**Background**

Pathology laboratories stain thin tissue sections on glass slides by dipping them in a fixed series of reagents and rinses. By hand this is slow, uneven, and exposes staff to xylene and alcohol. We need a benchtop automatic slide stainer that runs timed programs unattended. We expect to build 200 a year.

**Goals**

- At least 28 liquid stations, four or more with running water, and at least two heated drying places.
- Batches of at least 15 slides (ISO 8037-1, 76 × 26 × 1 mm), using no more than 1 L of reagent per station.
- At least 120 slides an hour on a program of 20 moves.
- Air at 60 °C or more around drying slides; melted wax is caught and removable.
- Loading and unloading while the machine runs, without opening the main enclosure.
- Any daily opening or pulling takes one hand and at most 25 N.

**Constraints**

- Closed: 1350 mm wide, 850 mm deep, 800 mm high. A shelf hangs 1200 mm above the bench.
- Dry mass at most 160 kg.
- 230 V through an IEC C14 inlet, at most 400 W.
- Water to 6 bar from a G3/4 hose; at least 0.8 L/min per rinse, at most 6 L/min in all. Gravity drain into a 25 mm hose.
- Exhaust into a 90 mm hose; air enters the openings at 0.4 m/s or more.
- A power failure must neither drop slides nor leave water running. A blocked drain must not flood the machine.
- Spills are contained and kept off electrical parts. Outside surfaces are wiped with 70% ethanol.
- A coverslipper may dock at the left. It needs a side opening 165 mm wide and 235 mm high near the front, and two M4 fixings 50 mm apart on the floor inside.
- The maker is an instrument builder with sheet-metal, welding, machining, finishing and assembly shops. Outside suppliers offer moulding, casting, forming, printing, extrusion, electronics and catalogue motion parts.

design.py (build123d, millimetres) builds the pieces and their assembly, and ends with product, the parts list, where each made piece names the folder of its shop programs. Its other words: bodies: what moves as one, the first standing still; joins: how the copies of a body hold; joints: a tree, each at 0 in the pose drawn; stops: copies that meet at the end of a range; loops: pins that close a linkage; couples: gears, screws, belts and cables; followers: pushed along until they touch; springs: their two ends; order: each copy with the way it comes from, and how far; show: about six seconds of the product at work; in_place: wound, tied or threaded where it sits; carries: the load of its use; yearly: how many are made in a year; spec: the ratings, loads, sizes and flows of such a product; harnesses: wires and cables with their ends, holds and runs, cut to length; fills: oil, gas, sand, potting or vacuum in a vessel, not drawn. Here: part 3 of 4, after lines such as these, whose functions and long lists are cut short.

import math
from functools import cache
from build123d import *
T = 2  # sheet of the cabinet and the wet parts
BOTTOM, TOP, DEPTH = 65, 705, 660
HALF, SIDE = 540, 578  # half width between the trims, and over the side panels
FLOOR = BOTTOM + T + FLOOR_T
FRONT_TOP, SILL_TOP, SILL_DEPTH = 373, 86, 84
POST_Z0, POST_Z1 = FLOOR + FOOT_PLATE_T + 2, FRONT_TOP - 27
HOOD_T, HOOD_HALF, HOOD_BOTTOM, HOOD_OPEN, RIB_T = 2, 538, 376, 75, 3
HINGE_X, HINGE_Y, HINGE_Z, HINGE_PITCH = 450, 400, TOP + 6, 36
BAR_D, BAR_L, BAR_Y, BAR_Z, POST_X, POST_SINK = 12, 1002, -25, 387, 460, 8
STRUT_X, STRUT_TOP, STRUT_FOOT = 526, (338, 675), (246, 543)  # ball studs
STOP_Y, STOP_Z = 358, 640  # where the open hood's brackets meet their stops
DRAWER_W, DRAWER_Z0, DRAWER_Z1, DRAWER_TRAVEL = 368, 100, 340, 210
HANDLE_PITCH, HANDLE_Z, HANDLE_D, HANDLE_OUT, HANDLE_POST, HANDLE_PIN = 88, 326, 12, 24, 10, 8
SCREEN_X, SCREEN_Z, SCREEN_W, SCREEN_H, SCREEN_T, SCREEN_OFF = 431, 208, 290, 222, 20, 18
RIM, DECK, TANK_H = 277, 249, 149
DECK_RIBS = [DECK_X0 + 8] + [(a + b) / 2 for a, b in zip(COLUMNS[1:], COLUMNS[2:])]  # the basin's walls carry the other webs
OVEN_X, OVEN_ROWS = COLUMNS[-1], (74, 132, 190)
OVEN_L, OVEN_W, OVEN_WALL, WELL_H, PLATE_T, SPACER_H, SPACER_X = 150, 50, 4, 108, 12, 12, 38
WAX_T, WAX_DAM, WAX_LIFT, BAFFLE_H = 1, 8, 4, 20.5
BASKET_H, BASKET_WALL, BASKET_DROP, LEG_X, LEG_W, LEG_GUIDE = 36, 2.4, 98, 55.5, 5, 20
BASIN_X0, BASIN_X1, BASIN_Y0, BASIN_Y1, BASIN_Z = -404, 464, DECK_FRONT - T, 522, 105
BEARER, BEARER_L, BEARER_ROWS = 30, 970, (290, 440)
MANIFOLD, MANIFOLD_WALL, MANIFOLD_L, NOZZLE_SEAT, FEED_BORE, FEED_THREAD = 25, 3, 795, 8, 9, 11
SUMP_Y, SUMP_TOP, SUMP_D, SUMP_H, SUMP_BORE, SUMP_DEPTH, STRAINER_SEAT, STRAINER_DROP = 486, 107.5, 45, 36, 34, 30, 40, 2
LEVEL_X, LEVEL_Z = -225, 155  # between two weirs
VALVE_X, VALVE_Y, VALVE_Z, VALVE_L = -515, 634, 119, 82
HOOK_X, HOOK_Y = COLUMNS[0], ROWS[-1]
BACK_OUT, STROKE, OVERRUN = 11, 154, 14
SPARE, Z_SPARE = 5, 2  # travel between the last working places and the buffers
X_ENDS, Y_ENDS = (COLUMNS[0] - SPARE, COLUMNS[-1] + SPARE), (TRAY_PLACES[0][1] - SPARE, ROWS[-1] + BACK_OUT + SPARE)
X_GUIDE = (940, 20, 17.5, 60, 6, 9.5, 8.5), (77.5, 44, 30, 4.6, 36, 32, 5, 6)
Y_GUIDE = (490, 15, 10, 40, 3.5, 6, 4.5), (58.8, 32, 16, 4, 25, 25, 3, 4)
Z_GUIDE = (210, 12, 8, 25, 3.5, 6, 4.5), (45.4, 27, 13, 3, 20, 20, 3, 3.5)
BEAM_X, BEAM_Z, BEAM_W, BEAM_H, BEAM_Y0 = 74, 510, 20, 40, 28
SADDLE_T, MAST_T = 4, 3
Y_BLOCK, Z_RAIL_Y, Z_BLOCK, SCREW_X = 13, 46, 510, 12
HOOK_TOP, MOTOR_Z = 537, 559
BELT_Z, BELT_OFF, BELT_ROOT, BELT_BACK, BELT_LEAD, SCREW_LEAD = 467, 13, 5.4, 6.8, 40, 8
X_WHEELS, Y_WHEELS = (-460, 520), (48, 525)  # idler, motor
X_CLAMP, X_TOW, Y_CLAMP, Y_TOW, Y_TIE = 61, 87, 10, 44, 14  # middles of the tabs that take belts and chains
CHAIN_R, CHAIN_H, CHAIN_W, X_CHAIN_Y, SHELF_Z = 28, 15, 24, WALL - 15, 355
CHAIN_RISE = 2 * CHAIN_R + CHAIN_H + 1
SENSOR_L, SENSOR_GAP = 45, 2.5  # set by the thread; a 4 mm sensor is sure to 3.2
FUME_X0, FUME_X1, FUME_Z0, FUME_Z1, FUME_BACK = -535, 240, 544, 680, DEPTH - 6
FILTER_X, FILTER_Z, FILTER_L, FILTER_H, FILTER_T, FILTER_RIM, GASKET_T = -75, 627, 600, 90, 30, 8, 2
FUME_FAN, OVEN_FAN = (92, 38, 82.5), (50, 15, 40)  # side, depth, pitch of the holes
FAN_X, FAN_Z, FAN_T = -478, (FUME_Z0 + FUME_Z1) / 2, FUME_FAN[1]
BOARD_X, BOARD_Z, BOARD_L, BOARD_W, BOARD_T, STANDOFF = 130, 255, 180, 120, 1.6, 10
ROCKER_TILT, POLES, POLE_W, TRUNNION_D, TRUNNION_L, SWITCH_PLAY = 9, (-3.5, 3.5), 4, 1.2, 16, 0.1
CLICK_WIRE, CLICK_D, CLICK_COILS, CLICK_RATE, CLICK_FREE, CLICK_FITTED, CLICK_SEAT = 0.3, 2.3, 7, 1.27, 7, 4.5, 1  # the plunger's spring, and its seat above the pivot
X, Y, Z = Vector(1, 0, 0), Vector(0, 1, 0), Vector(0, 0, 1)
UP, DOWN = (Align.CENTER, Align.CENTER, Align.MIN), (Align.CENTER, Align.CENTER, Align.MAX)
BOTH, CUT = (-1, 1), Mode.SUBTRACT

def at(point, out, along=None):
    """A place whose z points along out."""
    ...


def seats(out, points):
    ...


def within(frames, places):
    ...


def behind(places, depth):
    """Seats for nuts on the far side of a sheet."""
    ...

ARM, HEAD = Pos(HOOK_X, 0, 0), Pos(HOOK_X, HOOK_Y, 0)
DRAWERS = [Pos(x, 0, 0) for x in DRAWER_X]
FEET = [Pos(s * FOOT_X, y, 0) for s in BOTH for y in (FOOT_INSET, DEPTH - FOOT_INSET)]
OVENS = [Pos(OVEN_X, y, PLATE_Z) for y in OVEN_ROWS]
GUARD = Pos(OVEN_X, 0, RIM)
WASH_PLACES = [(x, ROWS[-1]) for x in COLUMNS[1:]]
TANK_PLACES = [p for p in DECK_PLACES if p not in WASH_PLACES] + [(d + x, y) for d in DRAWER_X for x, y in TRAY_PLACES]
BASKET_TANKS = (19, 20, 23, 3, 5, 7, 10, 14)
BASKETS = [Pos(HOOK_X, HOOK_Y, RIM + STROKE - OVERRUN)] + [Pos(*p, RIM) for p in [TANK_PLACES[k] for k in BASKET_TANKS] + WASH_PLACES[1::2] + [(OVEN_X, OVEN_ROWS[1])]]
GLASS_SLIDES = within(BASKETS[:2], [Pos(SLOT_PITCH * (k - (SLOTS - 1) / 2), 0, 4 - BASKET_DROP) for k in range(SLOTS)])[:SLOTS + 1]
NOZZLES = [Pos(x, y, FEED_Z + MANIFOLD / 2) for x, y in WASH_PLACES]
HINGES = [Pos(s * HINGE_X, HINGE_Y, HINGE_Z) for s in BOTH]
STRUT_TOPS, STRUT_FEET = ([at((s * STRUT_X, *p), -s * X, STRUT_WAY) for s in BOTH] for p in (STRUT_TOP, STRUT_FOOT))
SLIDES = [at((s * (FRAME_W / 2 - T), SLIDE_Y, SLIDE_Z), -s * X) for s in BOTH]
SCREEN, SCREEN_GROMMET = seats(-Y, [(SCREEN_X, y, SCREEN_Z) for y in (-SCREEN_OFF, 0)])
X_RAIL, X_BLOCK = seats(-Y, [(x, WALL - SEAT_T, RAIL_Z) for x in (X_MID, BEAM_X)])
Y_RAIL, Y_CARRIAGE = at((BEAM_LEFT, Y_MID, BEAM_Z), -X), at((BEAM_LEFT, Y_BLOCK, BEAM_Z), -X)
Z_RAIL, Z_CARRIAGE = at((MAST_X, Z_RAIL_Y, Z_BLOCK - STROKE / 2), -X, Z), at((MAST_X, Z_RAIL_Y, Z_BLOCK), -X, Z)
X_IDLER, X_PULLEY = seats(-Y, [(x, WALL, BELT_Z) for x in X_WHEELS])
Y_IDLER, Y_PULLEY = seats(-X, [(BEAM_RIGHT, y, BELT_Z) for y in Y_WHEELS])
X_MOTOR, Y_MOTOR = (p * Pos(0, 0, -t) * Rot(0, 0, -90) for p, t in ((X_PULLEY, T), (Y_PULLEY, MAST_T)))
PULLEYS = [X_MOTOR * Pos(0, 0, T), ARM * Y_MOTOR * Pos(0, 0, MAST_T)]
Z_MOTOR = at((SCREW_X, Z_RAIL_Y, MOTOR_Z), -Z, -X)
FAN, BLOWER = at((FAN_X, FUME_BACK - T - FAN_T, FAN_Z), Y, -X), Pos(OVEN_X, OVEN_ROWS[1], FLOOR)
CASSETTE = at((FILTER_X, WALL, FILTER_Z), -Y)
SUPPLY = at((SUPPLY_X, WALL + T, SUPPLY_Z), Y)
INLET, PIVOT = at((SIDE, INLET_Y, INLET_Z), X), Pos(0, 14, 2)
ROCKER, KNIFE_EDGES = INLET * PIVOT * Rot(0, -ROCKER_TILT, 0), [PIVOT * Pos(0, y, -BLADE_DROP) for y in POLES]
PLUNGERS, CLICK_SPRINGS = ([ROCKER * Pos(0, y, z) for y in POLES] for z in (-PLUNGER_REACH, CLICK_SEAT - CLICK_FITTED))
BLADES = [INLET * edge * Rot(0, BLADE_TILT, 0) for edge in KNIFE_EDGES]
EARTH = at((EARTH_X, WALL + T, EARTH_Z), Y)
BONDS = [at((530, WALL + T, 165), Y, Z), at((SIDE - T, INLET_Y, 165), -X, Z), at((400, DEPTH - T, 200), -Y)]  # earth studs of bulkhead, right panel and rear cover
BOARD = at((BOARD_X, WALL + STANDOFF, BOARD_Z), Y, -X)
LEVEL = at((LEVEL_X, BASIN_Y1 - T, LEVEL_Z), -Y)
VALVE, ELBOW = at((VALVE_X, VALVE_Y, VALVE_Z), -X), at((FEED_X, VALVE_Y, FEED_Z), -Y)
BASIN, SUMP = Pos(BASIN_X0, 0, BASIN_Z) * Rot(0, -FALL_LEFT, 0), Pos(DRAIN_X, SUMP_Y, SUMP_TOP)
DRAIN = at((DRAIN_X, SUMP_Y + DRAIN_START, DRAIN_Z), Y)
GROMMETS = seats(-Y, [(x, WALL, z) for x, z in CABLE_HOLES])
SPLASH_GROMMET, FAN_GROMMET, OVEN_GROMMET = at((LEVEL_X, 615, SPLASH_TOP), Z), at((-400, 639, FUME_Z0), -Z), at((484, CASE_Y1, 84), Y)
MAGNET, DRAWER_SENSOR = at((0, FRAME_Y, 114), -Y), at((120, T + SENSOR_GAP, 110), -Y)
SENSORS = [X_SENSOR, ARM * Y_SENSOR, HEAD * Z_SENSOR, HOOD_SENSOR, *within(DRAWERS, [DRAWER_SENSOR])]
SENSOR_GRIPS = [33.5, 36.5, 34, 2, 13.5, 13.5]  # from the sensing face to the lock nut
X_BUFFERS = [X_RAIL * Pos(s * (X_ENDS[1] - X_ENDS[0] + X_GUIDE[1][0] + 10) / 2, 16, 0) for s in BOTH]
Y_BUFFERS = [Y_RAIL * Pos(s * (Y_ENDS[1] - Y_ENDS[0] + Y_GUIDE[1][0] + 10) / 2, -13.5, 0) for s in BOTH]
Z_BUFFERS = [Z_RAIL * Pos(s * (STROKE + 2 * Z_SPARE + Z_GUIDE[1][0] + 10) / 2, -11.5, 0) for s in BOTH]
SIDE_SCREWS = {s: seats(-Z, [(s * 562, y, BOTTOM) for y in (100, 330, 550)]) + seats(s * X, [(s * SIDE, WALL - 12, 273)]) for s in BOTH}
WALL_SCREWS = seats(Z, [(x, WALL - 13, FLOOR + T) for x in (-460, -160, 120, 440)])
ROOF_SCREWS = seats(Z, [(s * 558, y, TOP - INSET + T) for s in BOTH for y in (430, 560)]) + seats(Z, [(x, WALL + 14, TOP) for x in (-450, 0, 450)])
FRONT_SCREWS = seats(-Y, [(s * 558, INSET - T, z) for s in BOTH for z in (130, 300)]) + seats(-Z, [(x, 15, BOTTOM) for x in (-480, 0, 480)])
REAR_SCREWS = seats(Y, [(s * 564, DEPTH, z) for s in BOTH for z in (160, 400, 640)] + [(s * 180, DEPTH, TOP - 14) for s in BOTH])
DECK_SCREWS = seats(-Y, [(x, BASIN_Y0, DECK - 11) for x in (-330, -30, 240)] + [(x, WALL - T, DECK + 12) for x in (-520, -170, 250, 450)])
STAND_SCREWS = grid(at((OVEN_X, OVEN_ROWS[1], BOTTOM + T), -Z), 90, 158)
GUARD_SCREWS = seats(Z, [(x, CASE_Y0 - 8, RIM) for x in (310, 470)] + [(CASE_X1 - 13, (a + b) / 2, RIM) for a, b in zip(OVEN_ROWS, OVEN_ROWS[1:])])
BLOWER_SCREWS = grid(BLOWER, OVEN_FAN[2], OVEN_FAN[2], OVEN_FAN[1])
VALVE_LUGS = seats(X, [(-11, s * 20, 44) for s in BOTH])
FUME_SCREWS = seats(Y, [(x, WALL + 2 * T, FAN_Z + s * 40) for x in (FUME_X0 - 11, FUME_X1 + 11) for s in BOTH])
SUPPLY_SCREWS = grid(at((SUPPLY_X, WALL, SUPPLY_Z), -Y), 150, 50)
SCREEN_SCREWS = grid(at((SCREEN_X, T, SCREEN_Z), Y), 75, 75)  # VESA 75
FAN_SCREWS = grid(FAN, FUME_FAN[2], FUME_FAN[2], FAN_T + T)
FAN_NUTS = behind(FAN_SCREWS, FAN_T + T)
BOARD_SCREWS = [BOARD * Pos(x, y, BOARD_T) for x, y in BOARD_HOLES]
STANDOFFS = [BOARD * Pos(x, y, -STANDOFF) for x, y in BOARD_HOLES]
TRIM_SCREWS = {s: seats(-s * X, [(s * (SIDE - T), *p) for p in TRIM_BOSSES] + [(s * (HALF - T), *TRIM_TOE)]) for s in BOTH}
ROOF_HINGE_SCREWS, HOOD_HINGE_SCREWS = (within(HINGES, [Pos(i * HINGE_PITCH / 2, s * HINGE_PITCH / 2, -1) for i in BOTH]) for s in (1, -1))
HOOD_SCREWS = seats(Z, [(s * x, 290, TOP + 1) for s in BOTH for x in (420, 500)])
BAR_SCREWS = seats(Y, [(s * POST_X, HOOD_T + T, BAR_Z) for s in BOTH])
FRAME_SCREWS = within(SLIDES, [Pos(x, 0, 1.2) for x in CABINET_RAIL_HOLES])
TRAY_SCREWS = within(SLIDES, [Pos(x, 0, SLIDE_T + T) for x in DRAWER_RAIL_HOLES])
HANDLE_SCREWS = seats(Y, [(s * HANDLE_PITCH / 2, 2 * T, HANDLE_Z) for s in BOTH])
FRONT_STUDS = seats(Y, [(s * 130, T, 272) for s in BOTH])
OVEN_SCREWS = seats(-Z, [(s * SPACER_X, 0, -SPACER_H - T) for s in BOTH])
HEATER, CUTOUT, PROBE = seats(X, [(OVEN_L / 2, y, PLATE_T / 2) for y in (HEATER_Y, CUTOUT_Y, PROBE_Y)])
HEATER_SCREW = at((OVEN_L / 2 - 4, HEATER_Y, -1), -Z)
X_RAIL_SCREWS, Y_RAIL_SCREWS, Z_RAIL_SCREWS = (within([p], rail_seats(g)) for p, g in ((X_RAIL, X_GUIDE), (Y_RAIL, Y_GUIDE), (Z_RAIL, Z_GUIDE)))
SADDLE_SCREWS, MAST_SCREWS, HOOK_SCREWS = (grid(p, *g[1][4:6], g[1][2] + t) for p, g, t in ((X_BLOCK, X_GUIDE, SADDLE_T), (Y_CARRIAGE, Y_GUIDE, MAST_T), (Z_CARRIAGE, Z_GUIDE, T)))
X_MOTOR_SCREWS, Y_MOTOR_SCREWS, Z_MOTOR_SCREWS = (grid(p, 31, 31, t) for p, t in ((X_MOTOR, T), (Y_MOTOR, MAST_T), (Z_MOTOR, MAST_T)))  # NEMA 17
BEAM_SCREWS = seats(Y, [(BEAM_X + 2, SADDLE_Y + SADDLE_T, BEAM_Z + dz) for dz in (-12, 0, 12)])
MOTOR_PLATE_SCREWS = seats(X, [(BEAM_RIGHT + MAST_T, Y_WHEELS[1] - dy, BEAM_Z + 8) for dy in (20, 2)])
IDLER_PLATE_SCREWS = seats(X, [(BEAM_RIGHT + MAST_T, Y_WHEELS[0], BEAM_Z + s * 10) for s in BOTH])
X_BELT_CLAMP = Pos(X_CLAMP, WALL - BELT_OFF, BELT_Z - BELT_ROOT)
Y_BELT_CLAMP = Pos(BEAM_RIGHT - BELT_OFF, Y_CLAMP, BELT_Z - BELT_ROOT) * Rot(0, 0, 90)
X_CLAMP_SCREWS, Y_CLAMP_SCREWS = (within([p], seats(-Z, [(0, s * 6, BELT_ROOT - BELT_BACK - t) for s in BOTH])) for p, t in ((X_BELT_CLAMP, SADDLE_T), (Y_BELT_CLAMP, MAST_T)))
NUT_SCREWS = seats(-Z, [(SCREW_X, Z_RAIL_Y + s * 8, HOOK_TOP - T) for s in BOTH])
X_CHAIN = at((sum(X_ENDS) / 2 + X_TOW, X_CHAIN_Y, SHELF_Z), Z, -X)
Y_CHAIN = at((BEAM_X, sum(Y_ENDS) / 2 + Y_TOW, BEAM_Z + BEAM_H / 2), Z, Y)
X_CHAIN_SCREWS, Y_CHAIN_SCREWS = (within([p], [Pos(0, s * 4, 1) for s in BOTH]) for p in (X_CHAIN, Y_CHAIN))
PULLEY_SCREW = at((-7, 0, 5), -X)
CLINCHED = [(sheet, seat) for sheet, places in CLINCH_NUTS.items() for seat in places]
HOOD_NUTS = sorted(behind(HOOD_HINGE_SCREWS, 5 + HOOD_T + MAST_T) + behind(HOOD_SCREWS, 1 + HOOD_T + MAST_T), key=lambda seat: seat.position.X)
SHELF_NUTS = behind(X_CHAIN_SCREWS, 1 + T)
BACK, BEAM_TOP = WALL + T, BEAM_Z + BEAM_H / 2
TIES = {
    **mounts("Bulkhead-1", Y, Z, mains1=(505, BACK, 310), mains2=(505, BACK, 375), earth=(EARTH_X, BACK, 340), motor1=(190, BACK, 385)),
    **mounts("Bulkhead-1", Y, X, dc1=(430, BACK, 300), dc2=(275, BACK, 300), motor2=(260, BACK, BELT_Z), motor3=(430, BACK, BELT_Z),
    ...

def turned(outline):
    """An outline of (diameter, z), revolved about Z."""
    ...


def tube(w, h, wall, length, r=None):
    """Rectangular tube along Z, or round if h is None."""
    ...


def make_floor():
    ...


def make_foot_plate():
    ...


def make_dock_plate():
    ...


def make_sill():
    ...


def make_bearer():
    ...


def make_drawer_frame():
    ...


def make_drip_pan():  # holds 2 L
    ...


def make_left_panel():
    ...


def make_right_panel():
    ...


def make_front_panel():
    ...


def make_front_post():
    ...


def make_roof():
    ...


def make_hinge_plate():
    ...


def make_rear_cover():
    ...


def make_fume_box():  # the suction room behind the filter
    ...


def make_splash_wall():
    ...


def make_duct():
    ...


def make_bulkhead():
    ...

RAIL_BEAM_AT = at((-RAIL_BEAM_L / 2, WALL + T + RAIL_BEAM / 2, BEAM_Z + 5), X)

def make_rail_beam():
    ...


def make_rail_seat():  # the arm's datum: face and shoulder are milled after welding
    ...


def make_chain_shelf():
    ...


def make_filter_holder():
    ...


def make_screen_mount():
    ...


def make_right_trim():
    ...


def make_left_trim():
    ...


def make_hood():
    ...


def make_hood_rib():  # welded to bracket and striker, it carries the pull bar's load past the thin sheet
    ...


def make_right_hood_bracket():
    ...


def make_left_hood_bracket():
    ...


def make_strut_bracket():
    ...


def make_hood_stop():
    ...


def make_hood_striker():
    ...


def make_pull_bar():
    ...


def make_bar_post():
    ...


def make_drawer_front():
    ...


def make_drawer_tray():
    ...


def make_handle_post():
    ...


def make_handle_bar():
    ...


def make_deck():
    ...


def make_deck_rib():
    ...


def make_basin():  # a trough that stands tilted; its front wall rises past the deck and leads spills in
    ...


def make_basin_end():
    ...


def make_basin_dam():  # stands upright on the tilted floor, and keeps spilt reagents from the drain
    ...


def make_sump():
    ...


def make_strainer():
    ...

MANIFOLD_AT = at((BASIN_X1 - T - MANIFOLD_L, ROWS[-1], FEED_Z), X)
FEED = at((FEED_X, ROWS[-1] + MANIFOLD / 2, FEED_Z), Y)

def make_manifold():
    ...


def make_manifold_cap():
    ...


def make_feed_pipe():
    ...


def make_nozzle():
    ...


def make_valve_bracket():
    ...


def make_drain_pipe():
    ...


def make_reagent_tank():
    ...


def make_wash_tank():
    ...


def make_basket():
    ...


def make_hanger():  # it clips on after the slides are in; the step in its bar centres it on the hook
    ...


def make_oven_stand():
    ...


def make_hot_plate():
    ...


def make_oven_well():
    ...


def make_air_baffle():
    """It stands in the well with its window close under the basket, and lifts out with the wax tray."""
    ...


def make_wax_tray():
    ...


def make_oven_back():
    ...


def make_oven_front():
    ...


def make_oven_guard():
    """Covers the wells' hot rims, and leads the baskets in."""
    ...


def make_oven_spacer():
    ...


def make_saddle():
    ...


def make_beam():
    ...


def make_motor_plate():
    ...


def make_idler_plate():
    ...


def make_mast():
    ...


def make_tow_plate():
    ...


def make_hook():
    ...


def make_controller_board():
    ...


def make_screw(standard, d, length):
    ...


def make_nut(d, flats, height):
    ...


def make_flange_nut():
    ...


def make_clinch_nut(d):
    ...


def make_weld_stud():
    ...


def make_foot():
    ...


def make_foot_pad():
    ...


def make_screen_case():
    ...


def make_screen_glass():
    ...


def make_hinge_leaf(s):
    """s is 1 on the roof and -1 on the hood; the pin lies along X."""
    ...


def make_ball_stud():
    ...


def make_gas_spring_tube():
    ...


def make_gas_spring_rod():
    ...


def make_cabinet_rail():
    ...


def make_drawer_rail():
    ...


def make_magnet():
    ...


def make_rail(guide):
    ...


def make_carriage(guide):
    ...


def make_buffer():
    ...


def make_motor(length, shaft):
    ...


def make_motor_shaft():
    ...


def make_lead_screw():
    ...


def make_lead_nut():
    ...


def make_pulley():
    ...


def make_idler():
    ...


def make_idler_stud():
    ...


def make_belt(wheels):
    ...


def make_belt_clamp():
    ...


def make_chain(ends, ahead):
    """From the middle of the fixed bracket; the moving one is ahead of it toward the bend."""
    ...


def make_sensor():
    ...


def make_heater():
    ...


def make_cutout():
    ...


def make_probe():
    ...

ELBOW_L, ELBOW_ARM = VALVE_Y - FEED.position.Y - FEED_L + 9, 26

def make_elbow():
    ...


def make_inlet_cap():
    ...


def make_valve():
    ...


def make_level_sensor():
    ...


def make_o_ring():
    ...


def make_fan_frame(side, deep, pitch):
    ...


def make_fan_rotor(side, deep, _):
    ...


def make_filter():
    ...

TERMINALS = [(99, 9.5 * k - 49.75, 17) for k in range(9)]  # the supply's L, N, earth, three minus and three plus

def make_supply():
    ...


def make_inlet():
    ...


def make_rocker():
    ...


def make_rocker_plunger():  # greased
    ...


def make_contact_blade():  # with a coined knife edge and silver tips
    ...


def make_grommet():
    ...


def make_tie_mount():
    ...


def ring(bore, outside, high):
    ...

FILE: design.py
SCREWS = {  # standard, thread, length, seats; those of the arm, its rails and its motors are set with thread locker
    "Side screw": ("ISO7380", 4, 8, SIDE_SCREWS[-1] + SIDE_SCREWS[1]),
    "Bulkhead screw": ("ISO7380", 4, 8, WALL_SCREWS),
    "Roof screw": ("ISO7380", 4, 8, ROOF_SCREWS),
    "Front screw": ("ISO7380", 4, 8, FRONT_SCREWS),
    "Rear screw": ("ISO7380", 4, 8, REAR_SCREWS),
    "Deck screw": ("ISO7380", 4, 8, DECK_SCREWS),
    "Stand screw": ("ISO7380", 4, 8, STAND_SCREWS),
    "Guard screw": ("ISO7380", 4, 16, GUARD_SCREWS),
    "Oven fan screw": ("ISO4762", 3, 20, BLOWER_SCREWS),
    "Valve screw": ("ISO7380", 4, 8, within([VALVE], VALVE_LUGS)),
    "Fume box screw": ("ISO7380", 4, 8, FUME_SCREWS),
    "Supply screw": ("ISO7380", 4, 5, SUPPLY_SCREWS),
    "Screen screw": ("ISO4762", 4, 25, SCREEN_SCREWS),
    "Fan screw": ("ISO10642", 3, 45, FAN_SCREWS),
    "Board screw": ("ISO7380", 3, 6, BOARD_SCREWS),
    "Trim screw": ("TAPPING", 3.5, 9.5, TRIM_SCREWS[-1] + TRIM_SCREWS[1]),
    "Hinge screw": ("ISO7380", 5, 16, ROOF_HINGE_SCREWS + HOOD_HINGE_SCREWS),
    "Hood screw": ("ISO7380", 5, 10, HOOD_SCREWS),
    "Bar screw": ("ISO4762", 4, 30, BAR_SCREWS),
    "Runner screw": ("ISO7380", 4, 5, within(DRAWERS, FRAME_SCREWS)),
    "Tray screw": ("ISO7380", 4, 6, within(DRAWERS, TRAY_SCREWS)),
    "Handle screw": ("ISO7380", 4, 12, within(DRAWERS, HANDLE_SCREWS)),
    "Oven screw": ("ISO4762", 4, 20, within(OVENS, OVEN_SCREWS)),
    "Set screw": ("ISO4026", 3, 4, within(OVENS, [HEATER_SCREW])),
    "Pulley screw": ("ISO4026", 3, 5, within(PULLEYS, [PULLEY_SCREW])),
    "Earth screw": ("ISO4762", 4, 16, behind([EARTH], T)),
    "X rail screw": ("ISO4762", 5, 20, X_RAIL_SCREWS),
    "Y rail screw": ("ISO4762", 3, 12, within([ARM], Y_RAIL_SCREWS)),
    "Z rail screw": ("ISO4762", 3, 8, within([HEAD], Z_RAIL_SCREWS)),
    "Saddle screw": ("ISO7380", 5, 10, within([ARM * Pos(0, -1, 0)], SADDLE_SCREWS)),
    "Beam screw": ("ISO10642", 4, 16, within([ARM], BEAM_SCREWS)),
    "Plate screw": ("ISO7380", 4, 12, within([ARM], MOTOR_PLATE_SCREWS + IDLER_PLATE_SCREWS)),
    "Mast screw": ("ISO7380", 3, 6, within([HEAD], MAST_SCREWS)),
    "Hook screw": ("ISO7380", 3, 5, within([HEAD], HOOK_SCREWS + NUT_SCREWS)),
    "Flange screw": ("ISO7380", 3, 6, X_MOTOR_SCREWS + within([ARM], Y_MOTOR_SCREWS) + within([HEAD], Z_MOTOR_SCREWS)),
    "Clamp screw": ("ISO7380", 3, 10, within([ARM], X_CLAMP_SCREWS) + within([HEAD], Y_CLAMP_SCREWS)),
    "Chain screw": ("ISO7380", 3, 6, X_CHAIN_SCREWS + within([ARM], Y_CHAIN_SCREWS)),
}


def copies(piece, places):
    return [place * piece for place in places]


def screws(name):
    return copies(make_screw(*SCREWS[name][:3]), SCREWS[name][3])


if __name__ == "__main__":
    assembly = Compound(children=[
        Pos() * make_floor(),  # Floor-1
        *copies(make_foot_plate(), within(FEET, [Pos(0, 0, FLOOR)])),  # Foot plate
        *copies(make_foot(), FEET),  # Foot
        *copies(make_foot_pad(), FEET),  # Foot pad
        *copies(make_nut(12, 18, 6), behind(FEET, -BOTTOM - T)),  # Foot nut
        Pos(-499, 189, FLOOR) * make_dock_plate(),  # Dock plate-1
        Pos() * make_sill(),  # Sill-1
        *copies(make_bearer(), seats(X, [(BASIN_X0 - 4, y, FLOOR + BEARER / 2) for y in BEARER_ROWS])),  # Bearer
        *copies(make_drawer_frame(), DRAWERS),  # Drawer frame
        *copies(make_drip_pan(), DRAWERS),  # Drip pan
        Pos() * make_left_panel(),  # Left panel-1
        Pos() * make_right_panel(),  # Right panel-1
        Pos() * make_front_panel(),  # Front panel-1
        *copies(make_front_post(), [Pos(0, 0, (POST_Z0 + POST_Z1) / 2) * Rot(0, a, 0) for a in (180, 0)]),  # Front post
        Pos() * make_roof(),  # Roof-1
        *copies(make_hinge_plate(), [Pos(s * HINGE_X, HINGE_Y + HINGE_PITCH / 2, TOP - T) for s in BOTH]),  # Hinge plate
        Pos() * make_rear_cover(),  # Rear cover-1
        Pos() * make_fume_box(),  # Fume box-1
        at((FAN_X, FUME_BACK, FAN_Z), Y) * make_duct(),  # Duct-1
        Pos() * make_splash_wall(),  # Splash wall-1
        Pos() * make_bulkhead(),  # Bulkhead-1
        RAIL_BEAM_AT * make_rail_beam(),  # Rail beam-1
        X_RAIL * make_rail_seat(),  # Rail seat-1
        Pos() * make_chain_shelf(),  # Chain shelf-1
        CASSETTE * make_filter_holder(),  # Filter holder-1
        CASSETTE * make_filter(),  # Carbon filter-1
        CASSETTE * tube(FILTER_L + 2 * FILTER_RIM, FILTER_H + 2 * FILTER_RIM, 6, GASKET_T, 8),  # Filter gasket-1
        Pos() * make_left_trim(),  # Left trim-1
        Pos() * make_right_trim(),  # Right trim-1
        SCREEN_GROMMET * make_screen_mount(),  # Screen mount-1
        SCREEN * make_screen_case(),  # Touchscreen-1
        SCREEN * make_screen_glass(),  # Touchscreen glass-1
        Pos() * make_hood(),  # Hood-1
        *copies(make_hood_rib(), [Pos(s * (STRUT_X + MAST_T + RIB_T / 2), 0, 0) for s in BOTH]),  # Hood rib
        Pos() * make_left_hood_bracket(),  # Left hood bracket-1
        Pos() * make_right_hood_bracket(),  # Right hood bracket-1
        *copies(ring(5.3, 15, 1), within(HOOD_SCREWS, [Pos(0, 0, -1)])),  # Hood washer
        *copies(make_hood_striker(), [Pos(s * POST_X, HOOD_T, BAR_Z) for s in BOTH]),  # Hood striker
        *copies(turned([(0, 0), (10, 0), (8.4, -3), (0, -3)]), seats(-Z, [(s * (POST_X + 15), 15, FRONT_TOP) for s in BOTH])),  # Hood pad
        at((0, BAR_Y, BAR_Z), X, -Z) * make_pull_bar(),  # Pull bar-1
        *copies(make_bar_post(), seats(-Y, [(s * POST_X, 0, BAR_Z) for s in BOTH])),  # Bar post
        *copies(make_hinge_leaf(1), HINGES),  # Fixed leaf
        *copies(make_hinge_leaf(-1), HINGES),  # Moving leaf
        *copies(make_strut_bracket(), STRUT_FEET),  # Strut bracket
        *copies(make_hood_stop(), [at((s * (SIDE - T), STOP_Y, STOP_Z), s * Z, s * X) for s in BOTH]),  # Hood stop
        *copies(make_ball_stud(), STRUT_FEET + STRUT_TOPS),  # Ball stud
        *copies(make_nut(6, 10, 7), behind(STRUT_FEET, T) + behind(STRUT_TOPS, MAST_T)),  # Ball stud nut
        *copies(make_gas_spring_tube(), STRUT_TOPS),  # Gas spring tube
        *copies(make_gas_spring_rod(), STRUT_FEET),  # Gas spring rod
        *copies(make_drawer_front(), DRAWERS),  # Drawer front
        *copies(make_drawer_tray(), DRAWERS),  # Drawer tray
        *copies(make_handle_post(), within(DRAWERS, [at((s * (HANDLE_PITCH - HANDLE_POST) / 2, -HANDLE_OUT, HANDLE_Z), -s * X) for s in BOTH])),  # Handle post
        *copies(make_handle_bar(), within(DRAWERS, [at((0, -HANDLE_OUT, HANDLE_Z), X)])),  # Handle bar
        *copies(make_weld_stud(), within(DRAWERS, FRONT_STUDS)),  # Weld stud
        *copies(make_flange_nut(), within(within(DRAWERS, FRONT_STUDS), [Pos(0, 0, T)])),  # Tray nut
        *copies(make_cabinet_rail(), within(DRAWERS, SLIDES)),  # Cabinet rail
        *copies(make_drawer_rail(), within(DRAWERS, SLIDES)),  # Drawer rail
        *copies(make_magnet(), within(DRAWERS, [MAGNET])),  # Catch magnet
        Pos() * make_deck(),  # Deck-1
        *copies(make_deck_rib(), [Pos(x, 0, 0) for x in DECK_RIBS]),  # Deck rib
        BASIN * make_basin(),  # Basin-1
        *copies(make_basin_end(), [Pos(x, 0, 0) for x in (BASIN_X0 - T / 2, BASIN_X1 + T / 2)]),  # Basin end
        BASIN * make_basin_dam(),  # Basin dam-1
        SUMP * make_sump(),  # Sump-1
        SUMP * Pos(0, 0, -STRAINER_DROP) * make_strainer(),  # Strainer-1
        MANIFOLD_AT * make_manifold(),  # Manifold-1
        *copies(make_manifold_cap(), [MANIFOLD_AT * Pos(0, 0, z) for z in (-T, MANIFOLD_L)]),  # Manifold cap
        FEED * make_feed_pipe(),  # Feed pipe-1
        *copies(make_nozzle(), NOZZLES),  # Nozzle
        *copies(make_o_ring(), within(NOZZLES, [Pos(0, 0, 14.65)])),  # O-ring
        VALVE * make_valve(),  # Water valve-1
        VALVE * Pos(0, 0, VALVE_L) * make_inlet_cap(),  # Inlet cap-1
        Pos() * make_valve_bracket(),  # Valve bracket-1
        ELBOW * make_elbow(),  # Feed elbow-1
        DRAIN * make_drain_pipe(),  # Drain pipe-1
        LEVEL * make_level_sensor(),  # Level sensor-1
        LEVEL * ring(12.2, 18, 1.2),  # Level seal-1
        *copies(make_nut(12, 18, 6), behind([LEVEL], T)),  # Level nut
        *copies(make_reagent_tank(), [Pos(*p, RIM) for p in TANK_PLACES]),  # Reagent tank
        *copies(make_wash_tank(), [Pos(*p, RIM) for p in WASH_PLACES]),  # Wash tank
        *copies(make_basket(), within(BASKETS, [Pos(0, 0, BASKET_H - BASKET_DROP)])),  # Basket
        *copies(make_hanger(), BASKETS),  # Hanger
        *copies(Box(1, 26, 76, align=UP), GLASS_SLIDES),  # Glass slide
        Pos() * make_oven_stand(),  # Oven stand-1
        *copies(make_hot_plate(), OVENS),  # Hot plate
        *copies(make_oven_well(), within(OVENS, [Pos(0, 0, PLATE_T)])),  # Oven well

        *copies(make_air_baffle(), within(OVENS, [Pos(0, 0, PLATE_T)])),  # Air baffle
        *copies(make_wax_tray(), within(OVENS, [Pos(0, 0, PLATE_T + WAX_LIFT)])),  # Wax tray
        Pos() * make_oven_back(),  # Oven back-1
        Pos() * make_oven_front(),  # Oven front-1
        GUARD * make_oven_guard(),  # Oven guard-1
        BLOWER * make_fan_frame(*OVEN_FAN),  # Oven fan-1
        BLOWER * make_fan_rotor(*OVEN_FAN),  # Oven fan rotor-1
        *copies(make_oven_spacer(), within(OVENS, [Pos(s * SPACER_X, 0, -SPACER_H) for s in BOTH])),  # Oven spacer
        *copies(make_heater(), within(OVENS, [HEATER])),  # Heater
        *copies(make_cutout(), within(OVENS, [CUTOUT])),  # Thermal cutout
        *copies(make_probe(), within(OVENS, [PROBE])),  # Thermistor
        X_RAIL * make_rail(X_GUIDE),  # X rail-1
        ARM * X_BLOCK * make_carriage(X_GUIDE),  # X carriage-1
        ARM * make_saddle(),  # Saddle-1
        ARM * make_beam(),  # Beam-1
        ARM * make_motor_plate(),  # Motor plate-1
        ARM * make_idler_plate(),  # Idler plate-1
        ARM * Y_RAIL * make_rail(Y_GUIDE),  # Y rail-1
        HEAD * Y_CARRIAGE * make_carriage(Y_GUIDE),  # Y carriage-1
        HEAD * make_mast(),  # Mast-1
        HEAD * make_tow_plate(),  # Tow plate-1
        HEAD * Z_RAIL * make_rail(Z_GUIDE),  # Z rail-1
        HEAD * Z_CARRIAGE * make_carriage(Z_GUIDE),  # Z carriage-1
        HEAD * make_hook(),  # Hook-1
        *copies(make_buffer(), X_BUFFERS + within([ARM], Y_BUFFERS) + within([HEAD], Z_BUFFERS)),  # Buffer
        *copies(make_motor(40, 5), [X_MOTOR, ARM * Y_MOTOR]),  # Motor
        *copies(make_motor_shaft(), [X_MOTOR, ARM * Y_MOTOR]),  # Motor shaft
        *copies(make_pulley(), PULLEYS),  # Pulley
        *copies(make_idler(), [X_IDLER, ARM * Y_IDLER]),  # Idler
        *copies(make_idler_stud(), [X_IDLER, ARM * Y_IDLER]),  # Idler stud
        *copies(make_nut(5, 8, 4.7), behind([X_IDLER], T) + behind([ARM * Y_IDLER], MAST_T)),  # Idler nut
        X_IDLER * make_belt(X_WHEELS),  # X belt-1
        ARM * Y_IDLER * make_belt(Y_WHEELS),  # Y belt-1
        *copies(make_belt_clamp(), [ARM * X_BELT_CLAMP, HEAD * Y_BELT_CLAMP]),  # Belt clamp
        HEAD * Z_MOTOR * make_motor(70, 8),  # Lift motor-1
        HEAD * Z_MOTOR * make_lead_screw(),  # Lead screw-1
        HEAD * Pos(SCREW_X, Z_RAIL_Y, HOOK_TOP) * make_lead_nut(),  # Lead nut-1
        X_CHAIN * make_chain(X_ENDS, sum(X_ENDS) / 2 - HOOK_X),  # X drag chain-1
        ARM * Y_CHAIN * make_chain(Y_ENDS, HOOK_Y - sum(Y_ENDS) / 2),  # Y drag chain-1
        *copies(make_sensor(), SENSORS),  # Sensor
        *copies(make_nut(8, 13, 4), [behind([p], grip)[0] for p, grip in zip(SENSORS, SENSOR_GRIPS)]),  # Lock nut
        FAN * make_fan_frame(*FUME_FAN),  # Fan-1
        FAN * make_fan_rotor(*FUME_FAN),  # Fan rotor-1
        SUPPLY * make_supply(),  # Power supply-1
        INLET * make_inlet(),  # Mains inlet-1
        ROCKER * make_rocker(),  # Rocker-1
        *copies(ring(CLICK_D - 2 * CLICK_WIRE, CLICK_D, CLICK_FITTED), CLICK_SPRINGS),  # Rocker spring
        *copies(make_rocker_plunger(), PLUNGERS),  # Rocker plunger
        *copies(make_contact_blade(), BLADES),  # Contact blade
        EARTH * make_nut(4, 7, 3.2),  # Earth nut-1
        *copies(make_weld_stud(), BONDS),  # Earth stud
        *copies(make_nut(4, 7, 5), [EARTH * Pos(0, 0, 5), *within(BONDS, [Pos(0, 0, 2.8)])]),  # Lug nut
        *copies(make_clinch_nut(4), [seat for _, seat in CLINCHED]),  # Clinch nut
        *copies(make_clinch_nut(5), HOOD_NUTS),  # Hood nut
        *copies(make_clinch_nut(3), SHELF_NUTS),  # Shelf nut
        *copies(make_nut(4, 7, 3.2), behind(within(DRAWERS, [MAGNET]), T)),  # Catch nut
        *copies(ring(3.2, 7, 0.5), FAN_NUTS),  # Fan washer
        *copies(make_nut(3, 5.5, 4), within(FAN_NUTS, [Pos(0, 0, 0.5)])),  # Fan nut
        *copies(ring(5.3, 10, 1), within([ARM], SADDLE_SCREWS)),  # Saddle washer
        *copies(make_tie_mount(), [place for _, place in TIES.values()]),  # Tie mount
        BOARD * make_controller_board(),  # Controller board-1
        *copies(ring(3, 4.2, STANDOFF), STANDOFFS),  # Standoff
        *copies(make_grommet(), GROMMETS + [SCREEN_GROMMET, SPLASH_GROMMET, FAN_GROMMET, OVEN_GROMMET]),  # Grommet
        *screws("Side screw"),  # Side screw
        *screws("Bulkhead screw"),  # Bulkhead screw
        *screws("Roof screw"),  # Roof screw
        *screws("Front screw"),  # Front screw
        *screws("Rear screw"),  # Rear screw
        *screws("Deck screw"),  # Deck screw
        *screws("Stand screw"),  # Stand screw
        *screws("Guard screw"),  # Guard screw
        *screws("Oven fan screw"),  # Oven fan screw
        *screws("Valve screw"),  # Valve screw
        *screws("Fume box screw"),  # Fume box screw
        *screws("Supply screw"),  # Supply screw
        *screws("Screen screw"),  # Screen screw
        *screws("Fan screw"),  # Fan screw
        *screws("Board screw"),  # Board screw
        *screws("Trim screw"),  # Trim screw
        *screws("Hinge screw"),  # Hinge screw
        *screws("Hood screw"),  # Hood screw
        *screws("Bar screw"),  # Bar screw
        *screws("Runner screw"),  # Runner screw
        *screws("Tray screw"),  # Tray screw
        *screws("Handle screw"),  # Handle screw
        *screws("Oven screw"),  # Oven screw
        *screws("Set screw"),  # Set screw
        *screws("Pulley screw"),  # Pulley screw
        *screws("Earth screw"),  # Earth screw
        *screws("X rail screw"),  # X rail screw
        *screws("Y rail screw"),  # Y rail screw
        *screws("Z rail screw"),  # Z rail screw
        *screws("Saddle screw"),  # Saddle screw
        *screws("Beam screw"),  # Beam screw
        *screws("Plate screw"),  # Plate screw
        *screws("Mast screw"),  # Mast screw
        *screws("Hook screw"),  # Hook screw
        *screws("Flange screw"),  # Flange screw
        *screws("Clamp screw"),  # Clamp screw
        *screws("Chain screw"),  # Chain screw
    ])


def each(name, last, first=1):
    return [f"{name}-{k}" for k in range(first, last + 1)]


def every(name):
    return each(name, len(SCREWS[name][3]))


def made(material, finish, *names, **more):
    return {n: {"folder": n.lower().replace(" ", "_"), "material": material, "finish": finish, **more} for n in names}


def unit(name, material, finish, grams, *threads, **more):
    return {"bought": name, "material": material, "finish": finish, "grams": grams, "threads": list(threads), **more}


def thread(male, d, pitch, z0, z1, x=0, y=0):
    return {"male": male, "d": d, "pitch": pitch, "from": [x, y, z0], "to": [x, y, z1]}


def tapped(d, pitch, dx, dy, z0, z1):
    return [thread(False, d, pitch, z0, z1, i * dx / 2, j * dy / 2) for i in BOTH for j in BOTH]


def guide_unit(axis, guide, size, rail_grams, grams):
    _, _, top, _, dx, dy, d, deep = guide[1]
    name = f"profile rail and carriage {size}, {guide[0][0]} long, stainless"
    return {f"{axis} rail": unit(name, "stainless steel 440C", "ground steel", rail_grams),
            f"{axis} carriage": unit(name, "stainless steel 440C", "ground steel", grams, *tapped(d, {3: 0.5, 5: 0.8}[d], dx, dy, top, top - deep))}


def put(names, way, travel=40, then=()):
    """A step of assembly; then: the further moves of its way, from its place outward."""
    return {"put": [names] if isinstance(names, str) else names, **({"path": [Vector(way) * travel, *then]} if then else {"from": way, "travel": travel})}


def group(name, first, *steps):
    return {"group": name, "steps": [{"put": [first] if isinstance(first, str) else first}, *steps]}


def drive(name, first=1, last=None, clear=20, then=(), **more):
    """Steps that put in screws, one for each direction."""
    ways = {}
    for k, seat in list(enumerate(SCREWS[name][3], 1))[first - 1:last]:
        ways.setdefault(tuple(round(v) for v in seat.z_axis.direction), []).append(f"{name}-{k}")
    return [{**put(names, way, SCREWS[name][2] + clear, then), **more} for way, names in ways.items()]


def clinch(sheet):
    """Steps that press a sheet's nuts in."""
    return [put(f"Clinch nut-{k}", seat.z_axis.direction, 10) for k, (on, seat) in enumerate(CLINCHED, 1) if on == sheet]


def fit_rail(axis, way, free, covered, push):
    """The carriage is pushed along for the screws that it covers."""
    rail, carriage = f"{axis} rail", f"{axis} carriage-1"
    return [put([f"{rail}-1", carriage], way, 90), *drive(f"{rail} screw", *free), *drive(f"{rail} screw", *covered, aside={carriage: push})]


def fit_sensor(k):
    back = -SENSORS[k - 1].z_axis.direction
    return [put(f"Sensor-{k}", back, 45), put(f"Lock nut-{k}", back, 45)]


def tie_mounts(*carriers):
    return [f"Tie mount-{k}" for k, (on, _) in enumerate(TIES.values(), 1) if on in carriers]


def joined(kind, firsts, seconds):
    """Each of firsts with its share of seconds."""
    firsts = [firsts] if isinstance(firsts, str) else firsts
    return [[b, firsts[k * len(firsts) // len(seconds)], kind] for k, b in enumerate(seconds)]


def joint(name, kind, on, moves, place, axis, span=None, **more):
    return {"name": name, "type": kind, "on": on, "moves": moves, "at": place.position, "axis": axis, **({"range": span} if span else {}), **more}


def act(name, moved, grip, place, by, curve, hold="Floor-1", source="worked"):
    return {"act": name, "joint": moved, "from": curve[0][0], "to": curve[-1][0], "grip": grip, "at": place, "hold": hold, "by": by, "curve": curve, "source": source}


HOOD_LIFT = [[0, 8.5], [10, 0.5], [20, -5.5], [30, -9.5], [50, -14.5], [HOOD_OPEN, -16]]
DRAWER_PULL = [[0, 20], [1, 8], [4, 3], [DRAWER_TRAVEL - 1, 3], [DRAWER_TRAVEL, 15]]
ROCKER_PUSH = [[0, 0], [0.3, 4.2], [3, 3], [6, 1.8], [ROCKER_TILT, 0.7], [11, 0], [15, -1.3], [17.7, -2.1], [2 * ROCKER_TILT, 4]]
WHITE, GREY, STEEL = "#ececea paint", "#7d8082 paint", "stainless steel"
FOOT_UNIT = "levelling foot M12 x 60, stainless base 60, rubber pad, 500 kg"
SCREEN_UNIT = "touchscreen panel computer 12.1 inch, 24 V 15 W, RS-485, VESA 75"
HINGE_UNIT = "butt hinge 60 x 60 x 5, zinc die-cast, for M5"
STRUT_UNIT = "gas spring 150 N, rod 6, tube 15, 245 long, stroke 90, on ball studs M6"
SLIDE_UNIT = "ball-bearing drawer slide 35 x 215, three rails, stainless, opens 210, 25 kg"
MOTOR_UNIT = "stepper motor NEMA 17 x 40 with socket, 1.2 A, 0.42 N m"
LIFT_UNIT = "lead screw stepper motor 17 x 40 with power-off brake 24 V 4 W, Tr8 x 8, 200 long"
IDLER_UNIT = "idler pulley GT2, 20 teeth, ball bearings, on a stud M5"
FAN_UNIT = "axial fan 92 x 92 x 38, 24 V 18 W, 210 m3/h, 280 Pa, with tacho lead"
BLOWER_UNIT = "axial fan 50 x 50 x 15, 24 V 2 W, 21 m3/h"
FILTER_UNIT = "activated carbon filter cassette 600 x 90 x 30, 700 g of 4 mm pellets, flanged, with a magnetic gasket 25 N"
INLET_UNIT = ("IEC appliance inlet with switch and fuse T4A, C14, 10 A, snap-in, 2 mm, prewired; "
              f"rocker on compression springs {CLICK_WIRE} x {CLICK_D} x {CLICK_FREE}, free length {CLICK_FREE}, {CLICK_COILS} active coils, {CLICK_RATE} N/mm")
SWITCH_PARTS = [*each("Rocker spring", 2), *each("Rocker plunger", 2), *each("Contact blade", 2)]
X_SPAN, Y_SPAN, Z_SPAN = [x - HOOK_X for x in X_ENDS], [y - HOOK_Y for y in Y_ENDS], [-Z_SPARE, STROKE + Z_SPARE]
PER_MM, LIFT_PER_MM = 360 / BELT_LEAD, 360 / SCREW_LEAD  # degrees of a motor
TANK_BELOW = f"Reagent tank-{TANK_PLACES.index((HOOK_X, HOOK_Y)) + 1}"
LAST_SLIDE = f"Glass slide-{len(GLASS_SLIDES)}"
BASKET_HOMES = ["Hook-1", *[f"Reagent tank-{k + 1}" for k in BASKET_TANKS], "Wash tank-2", "Wash tank-4", "Oven guard-1"]


def drawer_body(k):
    two = lambda name: each(name, 2 * k, 2 * k - 1)
    tanks = each("Reagent tank", 19 + 4 * k, 16 + 4 * k)
    return [f"Drawer front-{k}", f"Drawer tray-{k}", f"Handle bar-{k}", *two("Handle post"), *two("Handle screw"), *two("Weld stud"), *two("Tray nut"),
            *two("Drawer rail"), *each("Tray screw", 4 * k, 4 * k - 3), *tanks, f"Basket-{k + 2}", f"Hanger-{k + 2}"]


def fit_drip_pan(k):
    drawer = [f"Drawer tray-{k}", *each("Drawer rail", 2 * k, 2 * k - 1), *each("Tray screw", 4 * k, 4 * k - 3)]
    return {**put(f"Drip pan-{k}", Z, 220), "aside": dict.fromkeys(drawer, -DRAWER_TRAVEL * Y)}


def fit_drawer_front(k):
    a, b = 2 * k - 1, 2 * k
    return [group(f"handle {k}", f"Handle bar-{k}", put(f"Handle post-{a}", -X), put(f"Handle post-{b}", X)),
            group(f"drawer front {k}", f"Drawer front-{k}", put(each("Weld stud", b, a), Y)),
            put(f"@drawer front {k}", -Y, 60), put(each("Tray nut", b, a), Y, 40, [45 * X]), put(f"@handle {k}", -Y), *drive("Handle screw", a, b, clear=40)]


def load_baskets(*numbers):
    return [step for k in numbers for step in (group(f"basket {k}", f"Basket-{k}", put(f"Hanger-{k}", Z)), put(f"@basket {k}", Z, 140))]


# Wiring. A line is (net, far end and its pin, wire or colour of a core, amps)
# AUX, FANS, DRIVE and OVEN1 to 3 are 24 V, each behind its own fuse; a relay drops DRIVE when the hood opens
def coils(axis):
    return [(f"{axis}_{coil}", f"{axis}_MOTOR.{pin}", colour, 1.2)
            for coil, pin, colour in (("1B", 1, "black"), ("1A", 3, "green"), ("2A", 4, "red"), ("2B", 6, "blue"))]


def senses(name):
    return [(net, f"{name}.{pin}", colour, 0.02) for net, pin, colour in (("AUX", 1, "brown"), (name, 2, "black"), ("GND", 3, "blue"))]


def switched(name, watts, supply="FANS"):
    return [(supply, f"{name}.1", "AWG24 flex red", watts / 24), (name, f"{name}.2", "AWG24 flex black", watts / 24)]


def heats(k):
    return [(f"OVEN{k}", f"CUTOUT{k}.1", "AWG20 silicone red", HEATER_AMPS), (f"HEATER{k}", f"HEATER{k}.2", "AWG20 silicone black", HEATER_AMPS),
            (f"NTC{k}", f"NTC{k}.1", "AWG26 silicone white", 0.01), ("GND", f"NTC{k}.2", "AWG26 silicone blue", 0.01)]


def end(on, by, place, **more):
    return {"on": on, "by": by, "at": place.position, "out": place.z_axis.direction, "row": place.x_axis.direction, **more}


def sensor_end(k):
    return end(f"Sensor-{k}", "lead", behind([SENSORS[k - 1]], SENSOR_L)[0], pitch=1.2)


def supply_end(first, last):
    middle = (Vector(TERMINALS[first]) + Vector(TERMINALS[last])) / 2
    return end("Power supply-1", "screw", SUPPLY * at(middle + Vector(6.5, 0, -4), X), pitch=9.5)


def harness(name, after, socket, ends, runs, wires=(), **plug):
    """Runs name the tie mounts that hold them; "board" is the plug on the controller."""
    holds = {stop: TOWS.get(stop) or {"tie": f"Tie mount-{list(TIES).index(stop) + 1}", "at": (TIES[stop][1] * Pos(0, 0, 7.5)).position, "along": TIES[stop][1].x_axis.direction}
             for run in runs for stop in (run["via"] if isinstance(run, dict) else run) if isinstance(stop, str) and stop in {**TIES, **TOWS}}
    lines, cables = list(wires), {}
    for pin, (net, far, *rest) in enumerate(SOCKETS.get(socket, []), 1):
        to, far_pin = far.split(".")
        if to in CABLES:
            cables.setdefault(to, {**CABLES[to], "from": "board", "to": to, "cores": []})["cores"].append([net, str(pin), far_pin, *rest])
        else:
            lines.append([net, f"board.{pin}", far, *rest])
    board = {"board": {"board": "Controller board-1", "ref": socket, **plug}} if socket else {}
    return {"name": name, "after": after, "ends": {**board, **ends}, "holds": holds, "runs": runs, "wires": lines, "cables": list(cables.values())}


def sleeved(*via):
    return {"via": via, "cover": "braid"}


def through(grommet):
    return led(grommet, (0, 0, -8), (0, 0, 5))


def led(body, *points):
    return [(body * Pos(p)).position for p in points]


HEATER_AMPS = 2.9
MOTOR_SOCKET = at((0, -27, -35), -Y)
EARTH_LUG = EARTH * Pos(0, 0, 3.2)
TOWS = {"saddle": {"tie": "Saddle-1", "at": (HOOK_X + X_TOW + 22, X_CHAIN_Y, SHELF_Z + CHAIN_RISE - 6), "along": -X},
        "mast": {"tie": "Tow plate-1", "at": (HOOK_X + BEAM_X, HOOK_Y + Y_TIE, BEAM_TOP + CHAIN_RISE - 6), "along": Y}}
CABLES = {**dict.fromkeys(["X_MOTOR", "Y_MOTOR", "Z_MOTOR", "SCREEN"], {"kind": "4x0.14 robot cable", "d": 3.9}),
          **dict.fromkeys(["X_HOME", "Y_HOME", "Z_HOME", "HOOD", "LOAD", "UNLOAD", "LEVEL"], {"kind": "3x0.14 robot cable", "d": 3})}
SOCKETS = {
    "J1": [("+24V", "SUPPLY.2", "2.5 mm2 red", 12.2), ("GND", "SUPPLY.1", "2.5 mm2 black", 12.2)],
    "J2": coils("X"),
    "J3": coils("Y") + coils("Z") + switched("BRAKE", 4, "DRIVE") + senses("Y_HOME") + senses("Z_HOME"),
    "J4": switched("FAN", 18) + [("TACHO", "FAN.3", "AWG24 flex yellow", 0.01)] + senses("X_HOME"),
    "J5": switched("VALVE", 6) + senses("LEVEL"),
    "J6": heats(1) + heats(2) + heats(3) + [("AUX", "BLOWER.1", "AWG26 flex red", 0.08), ("GND", "BLOWER.2", "AWG26 flex black", 0.08)],
    "J7": senses("HOOD") + senses("LOAD") + senses("UNLOAD") + [("AUX", "SCREEN.1", "red", 0.7), ("GND", "SCREEN.2", "black", 0.7),
                                                                ("BUS_A", "SCREEN.3", "white", 0.02), ("BUS_B", "SCREEN.4", "grey", 0.02)],
}
HARNESSES = [
    harness("Mains", "@right side", None, {"INLET": end("Mains inlet-1", "spade 4.8", INLET * at((0, 17.5, -28), -Z), pitch=8), "SUPPLY": supply_end(0, 1)},
            [["INLET", 75, "mains1", 67, "mains2", 88, (495, BACK + 12, 418), "SUPPLY"]],
            [["L", "INLET.1", "SUPPLY.1", "0.75 mm2 brown", 1.6], ["N", "INLET.2", "SUPPLY.2", "0.75 mm2 blue", 1.6]]),
    harness("Earth", "@right side", None,
            {"INLET": end("Mains inlet-1", "spade 4.8", INLET * at((0, -11.5, -28), -Z)), "SUPPLY": supply_end(2, 2),
             "STUD": end("Earth screw-1", "ring M4", at(EARTH_LUG.position, Z, Y))},
            [["INLET", 95, (505, BACK + 25, 262), "STUD", 107, "earth", 88, (478, BACK + 12, 398), "SUPPLY"]],
            [["PE", "INLET.1", "STUD.1", "1.5 mm2 green-yellow"], ["PE", "STUD.1", "SUPPLY.1", "0.75 mm2 green-yellow"]]),
    harness("Bonding", "@right side", None,  # the other panels are earthed through their screws, on pads left bare
            {name: end(f"Earth stud-{k}", "ring M4", stud * at((0, 0, 1), X, Z)) for k, (name, stud) in enumerate(zip(("WALL", "SIDE", "COVER"), BONDS), 1)},
            [["WALL", 85, (550, BACK + 15, 205), "SIDE"], ["WALL", 380, (512, BACK + 45, 200), (500, BACK + 52, 110), (460, BACK + 54, 90), (445, BACK + 56, 160), "COVER"]],
            [["PE", "WALL.1", f"{name}.1", "1.5 mm2 green-yellow"] for name in ("SIDE", "COVER")]),
    harness("Supply", "@bulkhead", "J1", {"SUPPLY": supply_end(5, 6)},
            [["SUPPLY", 120, (470, BACK + 22, 360), (462, BACK + 18, 312), "dc1", 157, "dc2", 56, "board"]]),
    harness("X motor", "@bulkhead", "J2", {"X_MOTOR": end("Motor-1", "JST PH 6", X_MOTOR * MOTOR_SOCKET)},
            [["board", 110, (184, BACK + 38, 325), "motor1", 130, (205, BACK + 8, 450), "motor2", 173, "motor3", 75, "X_MOTOR"]]),
    harness("Fan", "@bulkhead", "J4", {"FAN": end("Fan-1", "lead", FAN * at((-46, -30, 30), -X), pitch=1.6), "X_HOME": sensor_end(1)},
            [["board", 100, (32, BACK + 38, 290), "fan1", 172, "fan2", 186, "fan3", 90, (-378, BACK + 30, 440), "X_HOME"],
             ["fan3", 130, (-385, BACK + 46, 475), "fan4", 90, *through(FAN_GROMMET)[::-1], "FAN"]], fitted_in_place=True),
    harness("Water", "Water valve-1", "J5",
            {"VALVE": end("Water valve-1", "spade 4.8", VALVE * at((0, -52, 19), -Y), pitch=10), "LEVEL": end("Level sensor-1", "lead", behind([LEVEL], 20)[0], pitch=1.2)},
            [["board", 110, (50, BACK + 40, 220), "water1", 156, "water2", 190, *through(SPLASH_GROMMET)[::-1], "water3", 143, "water4", 120, (-515, BACK + 30, 205), "VALVE"],
             ["water3", 200, (-325, BACK + 20, 180), (-300, BACK + 22, 162), (-240, BACK + 5, LEVEL_Z), "LEVEL"]], fitted_in_place=True),
    {"name": "Feed hose", "after": "Water valve-1", "runs": [["VALVE", 230, "ELBOW"]], "cables": [{"kind": "PU hose 10x7", "d": 10, "from": "VALVE", "to": "ELBOW"}],
     "ends": {"VALVE": end("Water valve-1", "fitting", behind([VALVE], 0)[0]), "ELBOW": end("Feed elbow-1", "fitting", ELBOW * at((-ELBOW_ARM, 0, 0), -X))}},
    harness("Ovens", "@ovens", "J6",
            {"BLOWER": end("Oven fan-1", "lead", BLOWER * at((OVEN_FAN[0] / 2, -12, 12), X), pitch=1.4),
             **{f"{name}{k}": end(f"{piece}-{k}", by, oven * place, pitch=pitch) for k, oven in enumerate(OVENS, 1) for name, piece, by, place, pitch in (
                 ("HEATER", "Heater", "lead", HEATER * Pos(0, 0, 5), 2.2), ("NTC", "Thermistor", "lead", PROBE * Pos(0, 0, 10), 1.5),
                 ("CUTOUT", "Thermal cutout", "spade 4.8", CUTOUT * Pos(0, 0, 16) * Rot(0, 0, 90), 9))}},
            [["board", 120, (200, BACK + 45, 185), "oven1"],
             sleeved("oven1", 178, "oven2", 255, (478, BACK + 25, 138), *through(GROMMETS[1]), "oven3", 153, "oven4", 105, *through(OVEN_GROMMET)[::-1], "well3"),
             ["well3", 60, "well2", 60, "well1"], ["well2", 110, (465, 112, 80), "BLOWER"],
             *[[f"well{k}", 100, (x, y + dy, 120), f"{name}{k}"] for k, y in enumerate(OVEN_ROWS, 1) for name, x, dy in (("CUTOUT", 494, 5), ("HEATER", 480, -8), ("NTC", 474, -16))]],
            [[f"LINK{k}", f"CUTOUT{k}.2", f"HEATER{k}.1", "AWG20 silicone red", HEATER_AMPS] for k in (1, 2, 3)], fitted_in_place=True),
    harness("Front", "@front", "J7",
            {"HOOD": sensor_end(4), "LOAD": sensor_end(5), "UNLOAD": sensor_end(6), "SCREEN": end("Touchscreen-1", "JST XH 4", behind([SCREEN], 0)[0], fitted_in_place=True)},
            [["board", 178, (110, BACK + 45, 180), (150, BACK + 14, 120), "front1"],
             sleeved("front1", 264, "front2", 259, (520, BACK + 26, 104), *through(GROMMETS[2]), "front3", 153, "front4", 162, "front5", 183, (532, 60, 120), (510, 20, 125), "front6"),
             ["front6", 128, "front7", 135, (302, 22, 95), (276, 36, 94), (272, 62, 94), "sill1", 193, "sill2", 183, "sill3", 54, (-148, 68, 104), "LOAD"],
             ["sill1", 54, (222, 66, 104), "UNLOAD"], ["front6", 175, (412, 22, 150), (415, 22, SCREEN_Z - 10), *through(SCREEN_GROMMET), "SCREEN"],
             ["front6", 182, (448, 14, 160), "hood", 42, "HOOD"]], fitted_in_place=True),
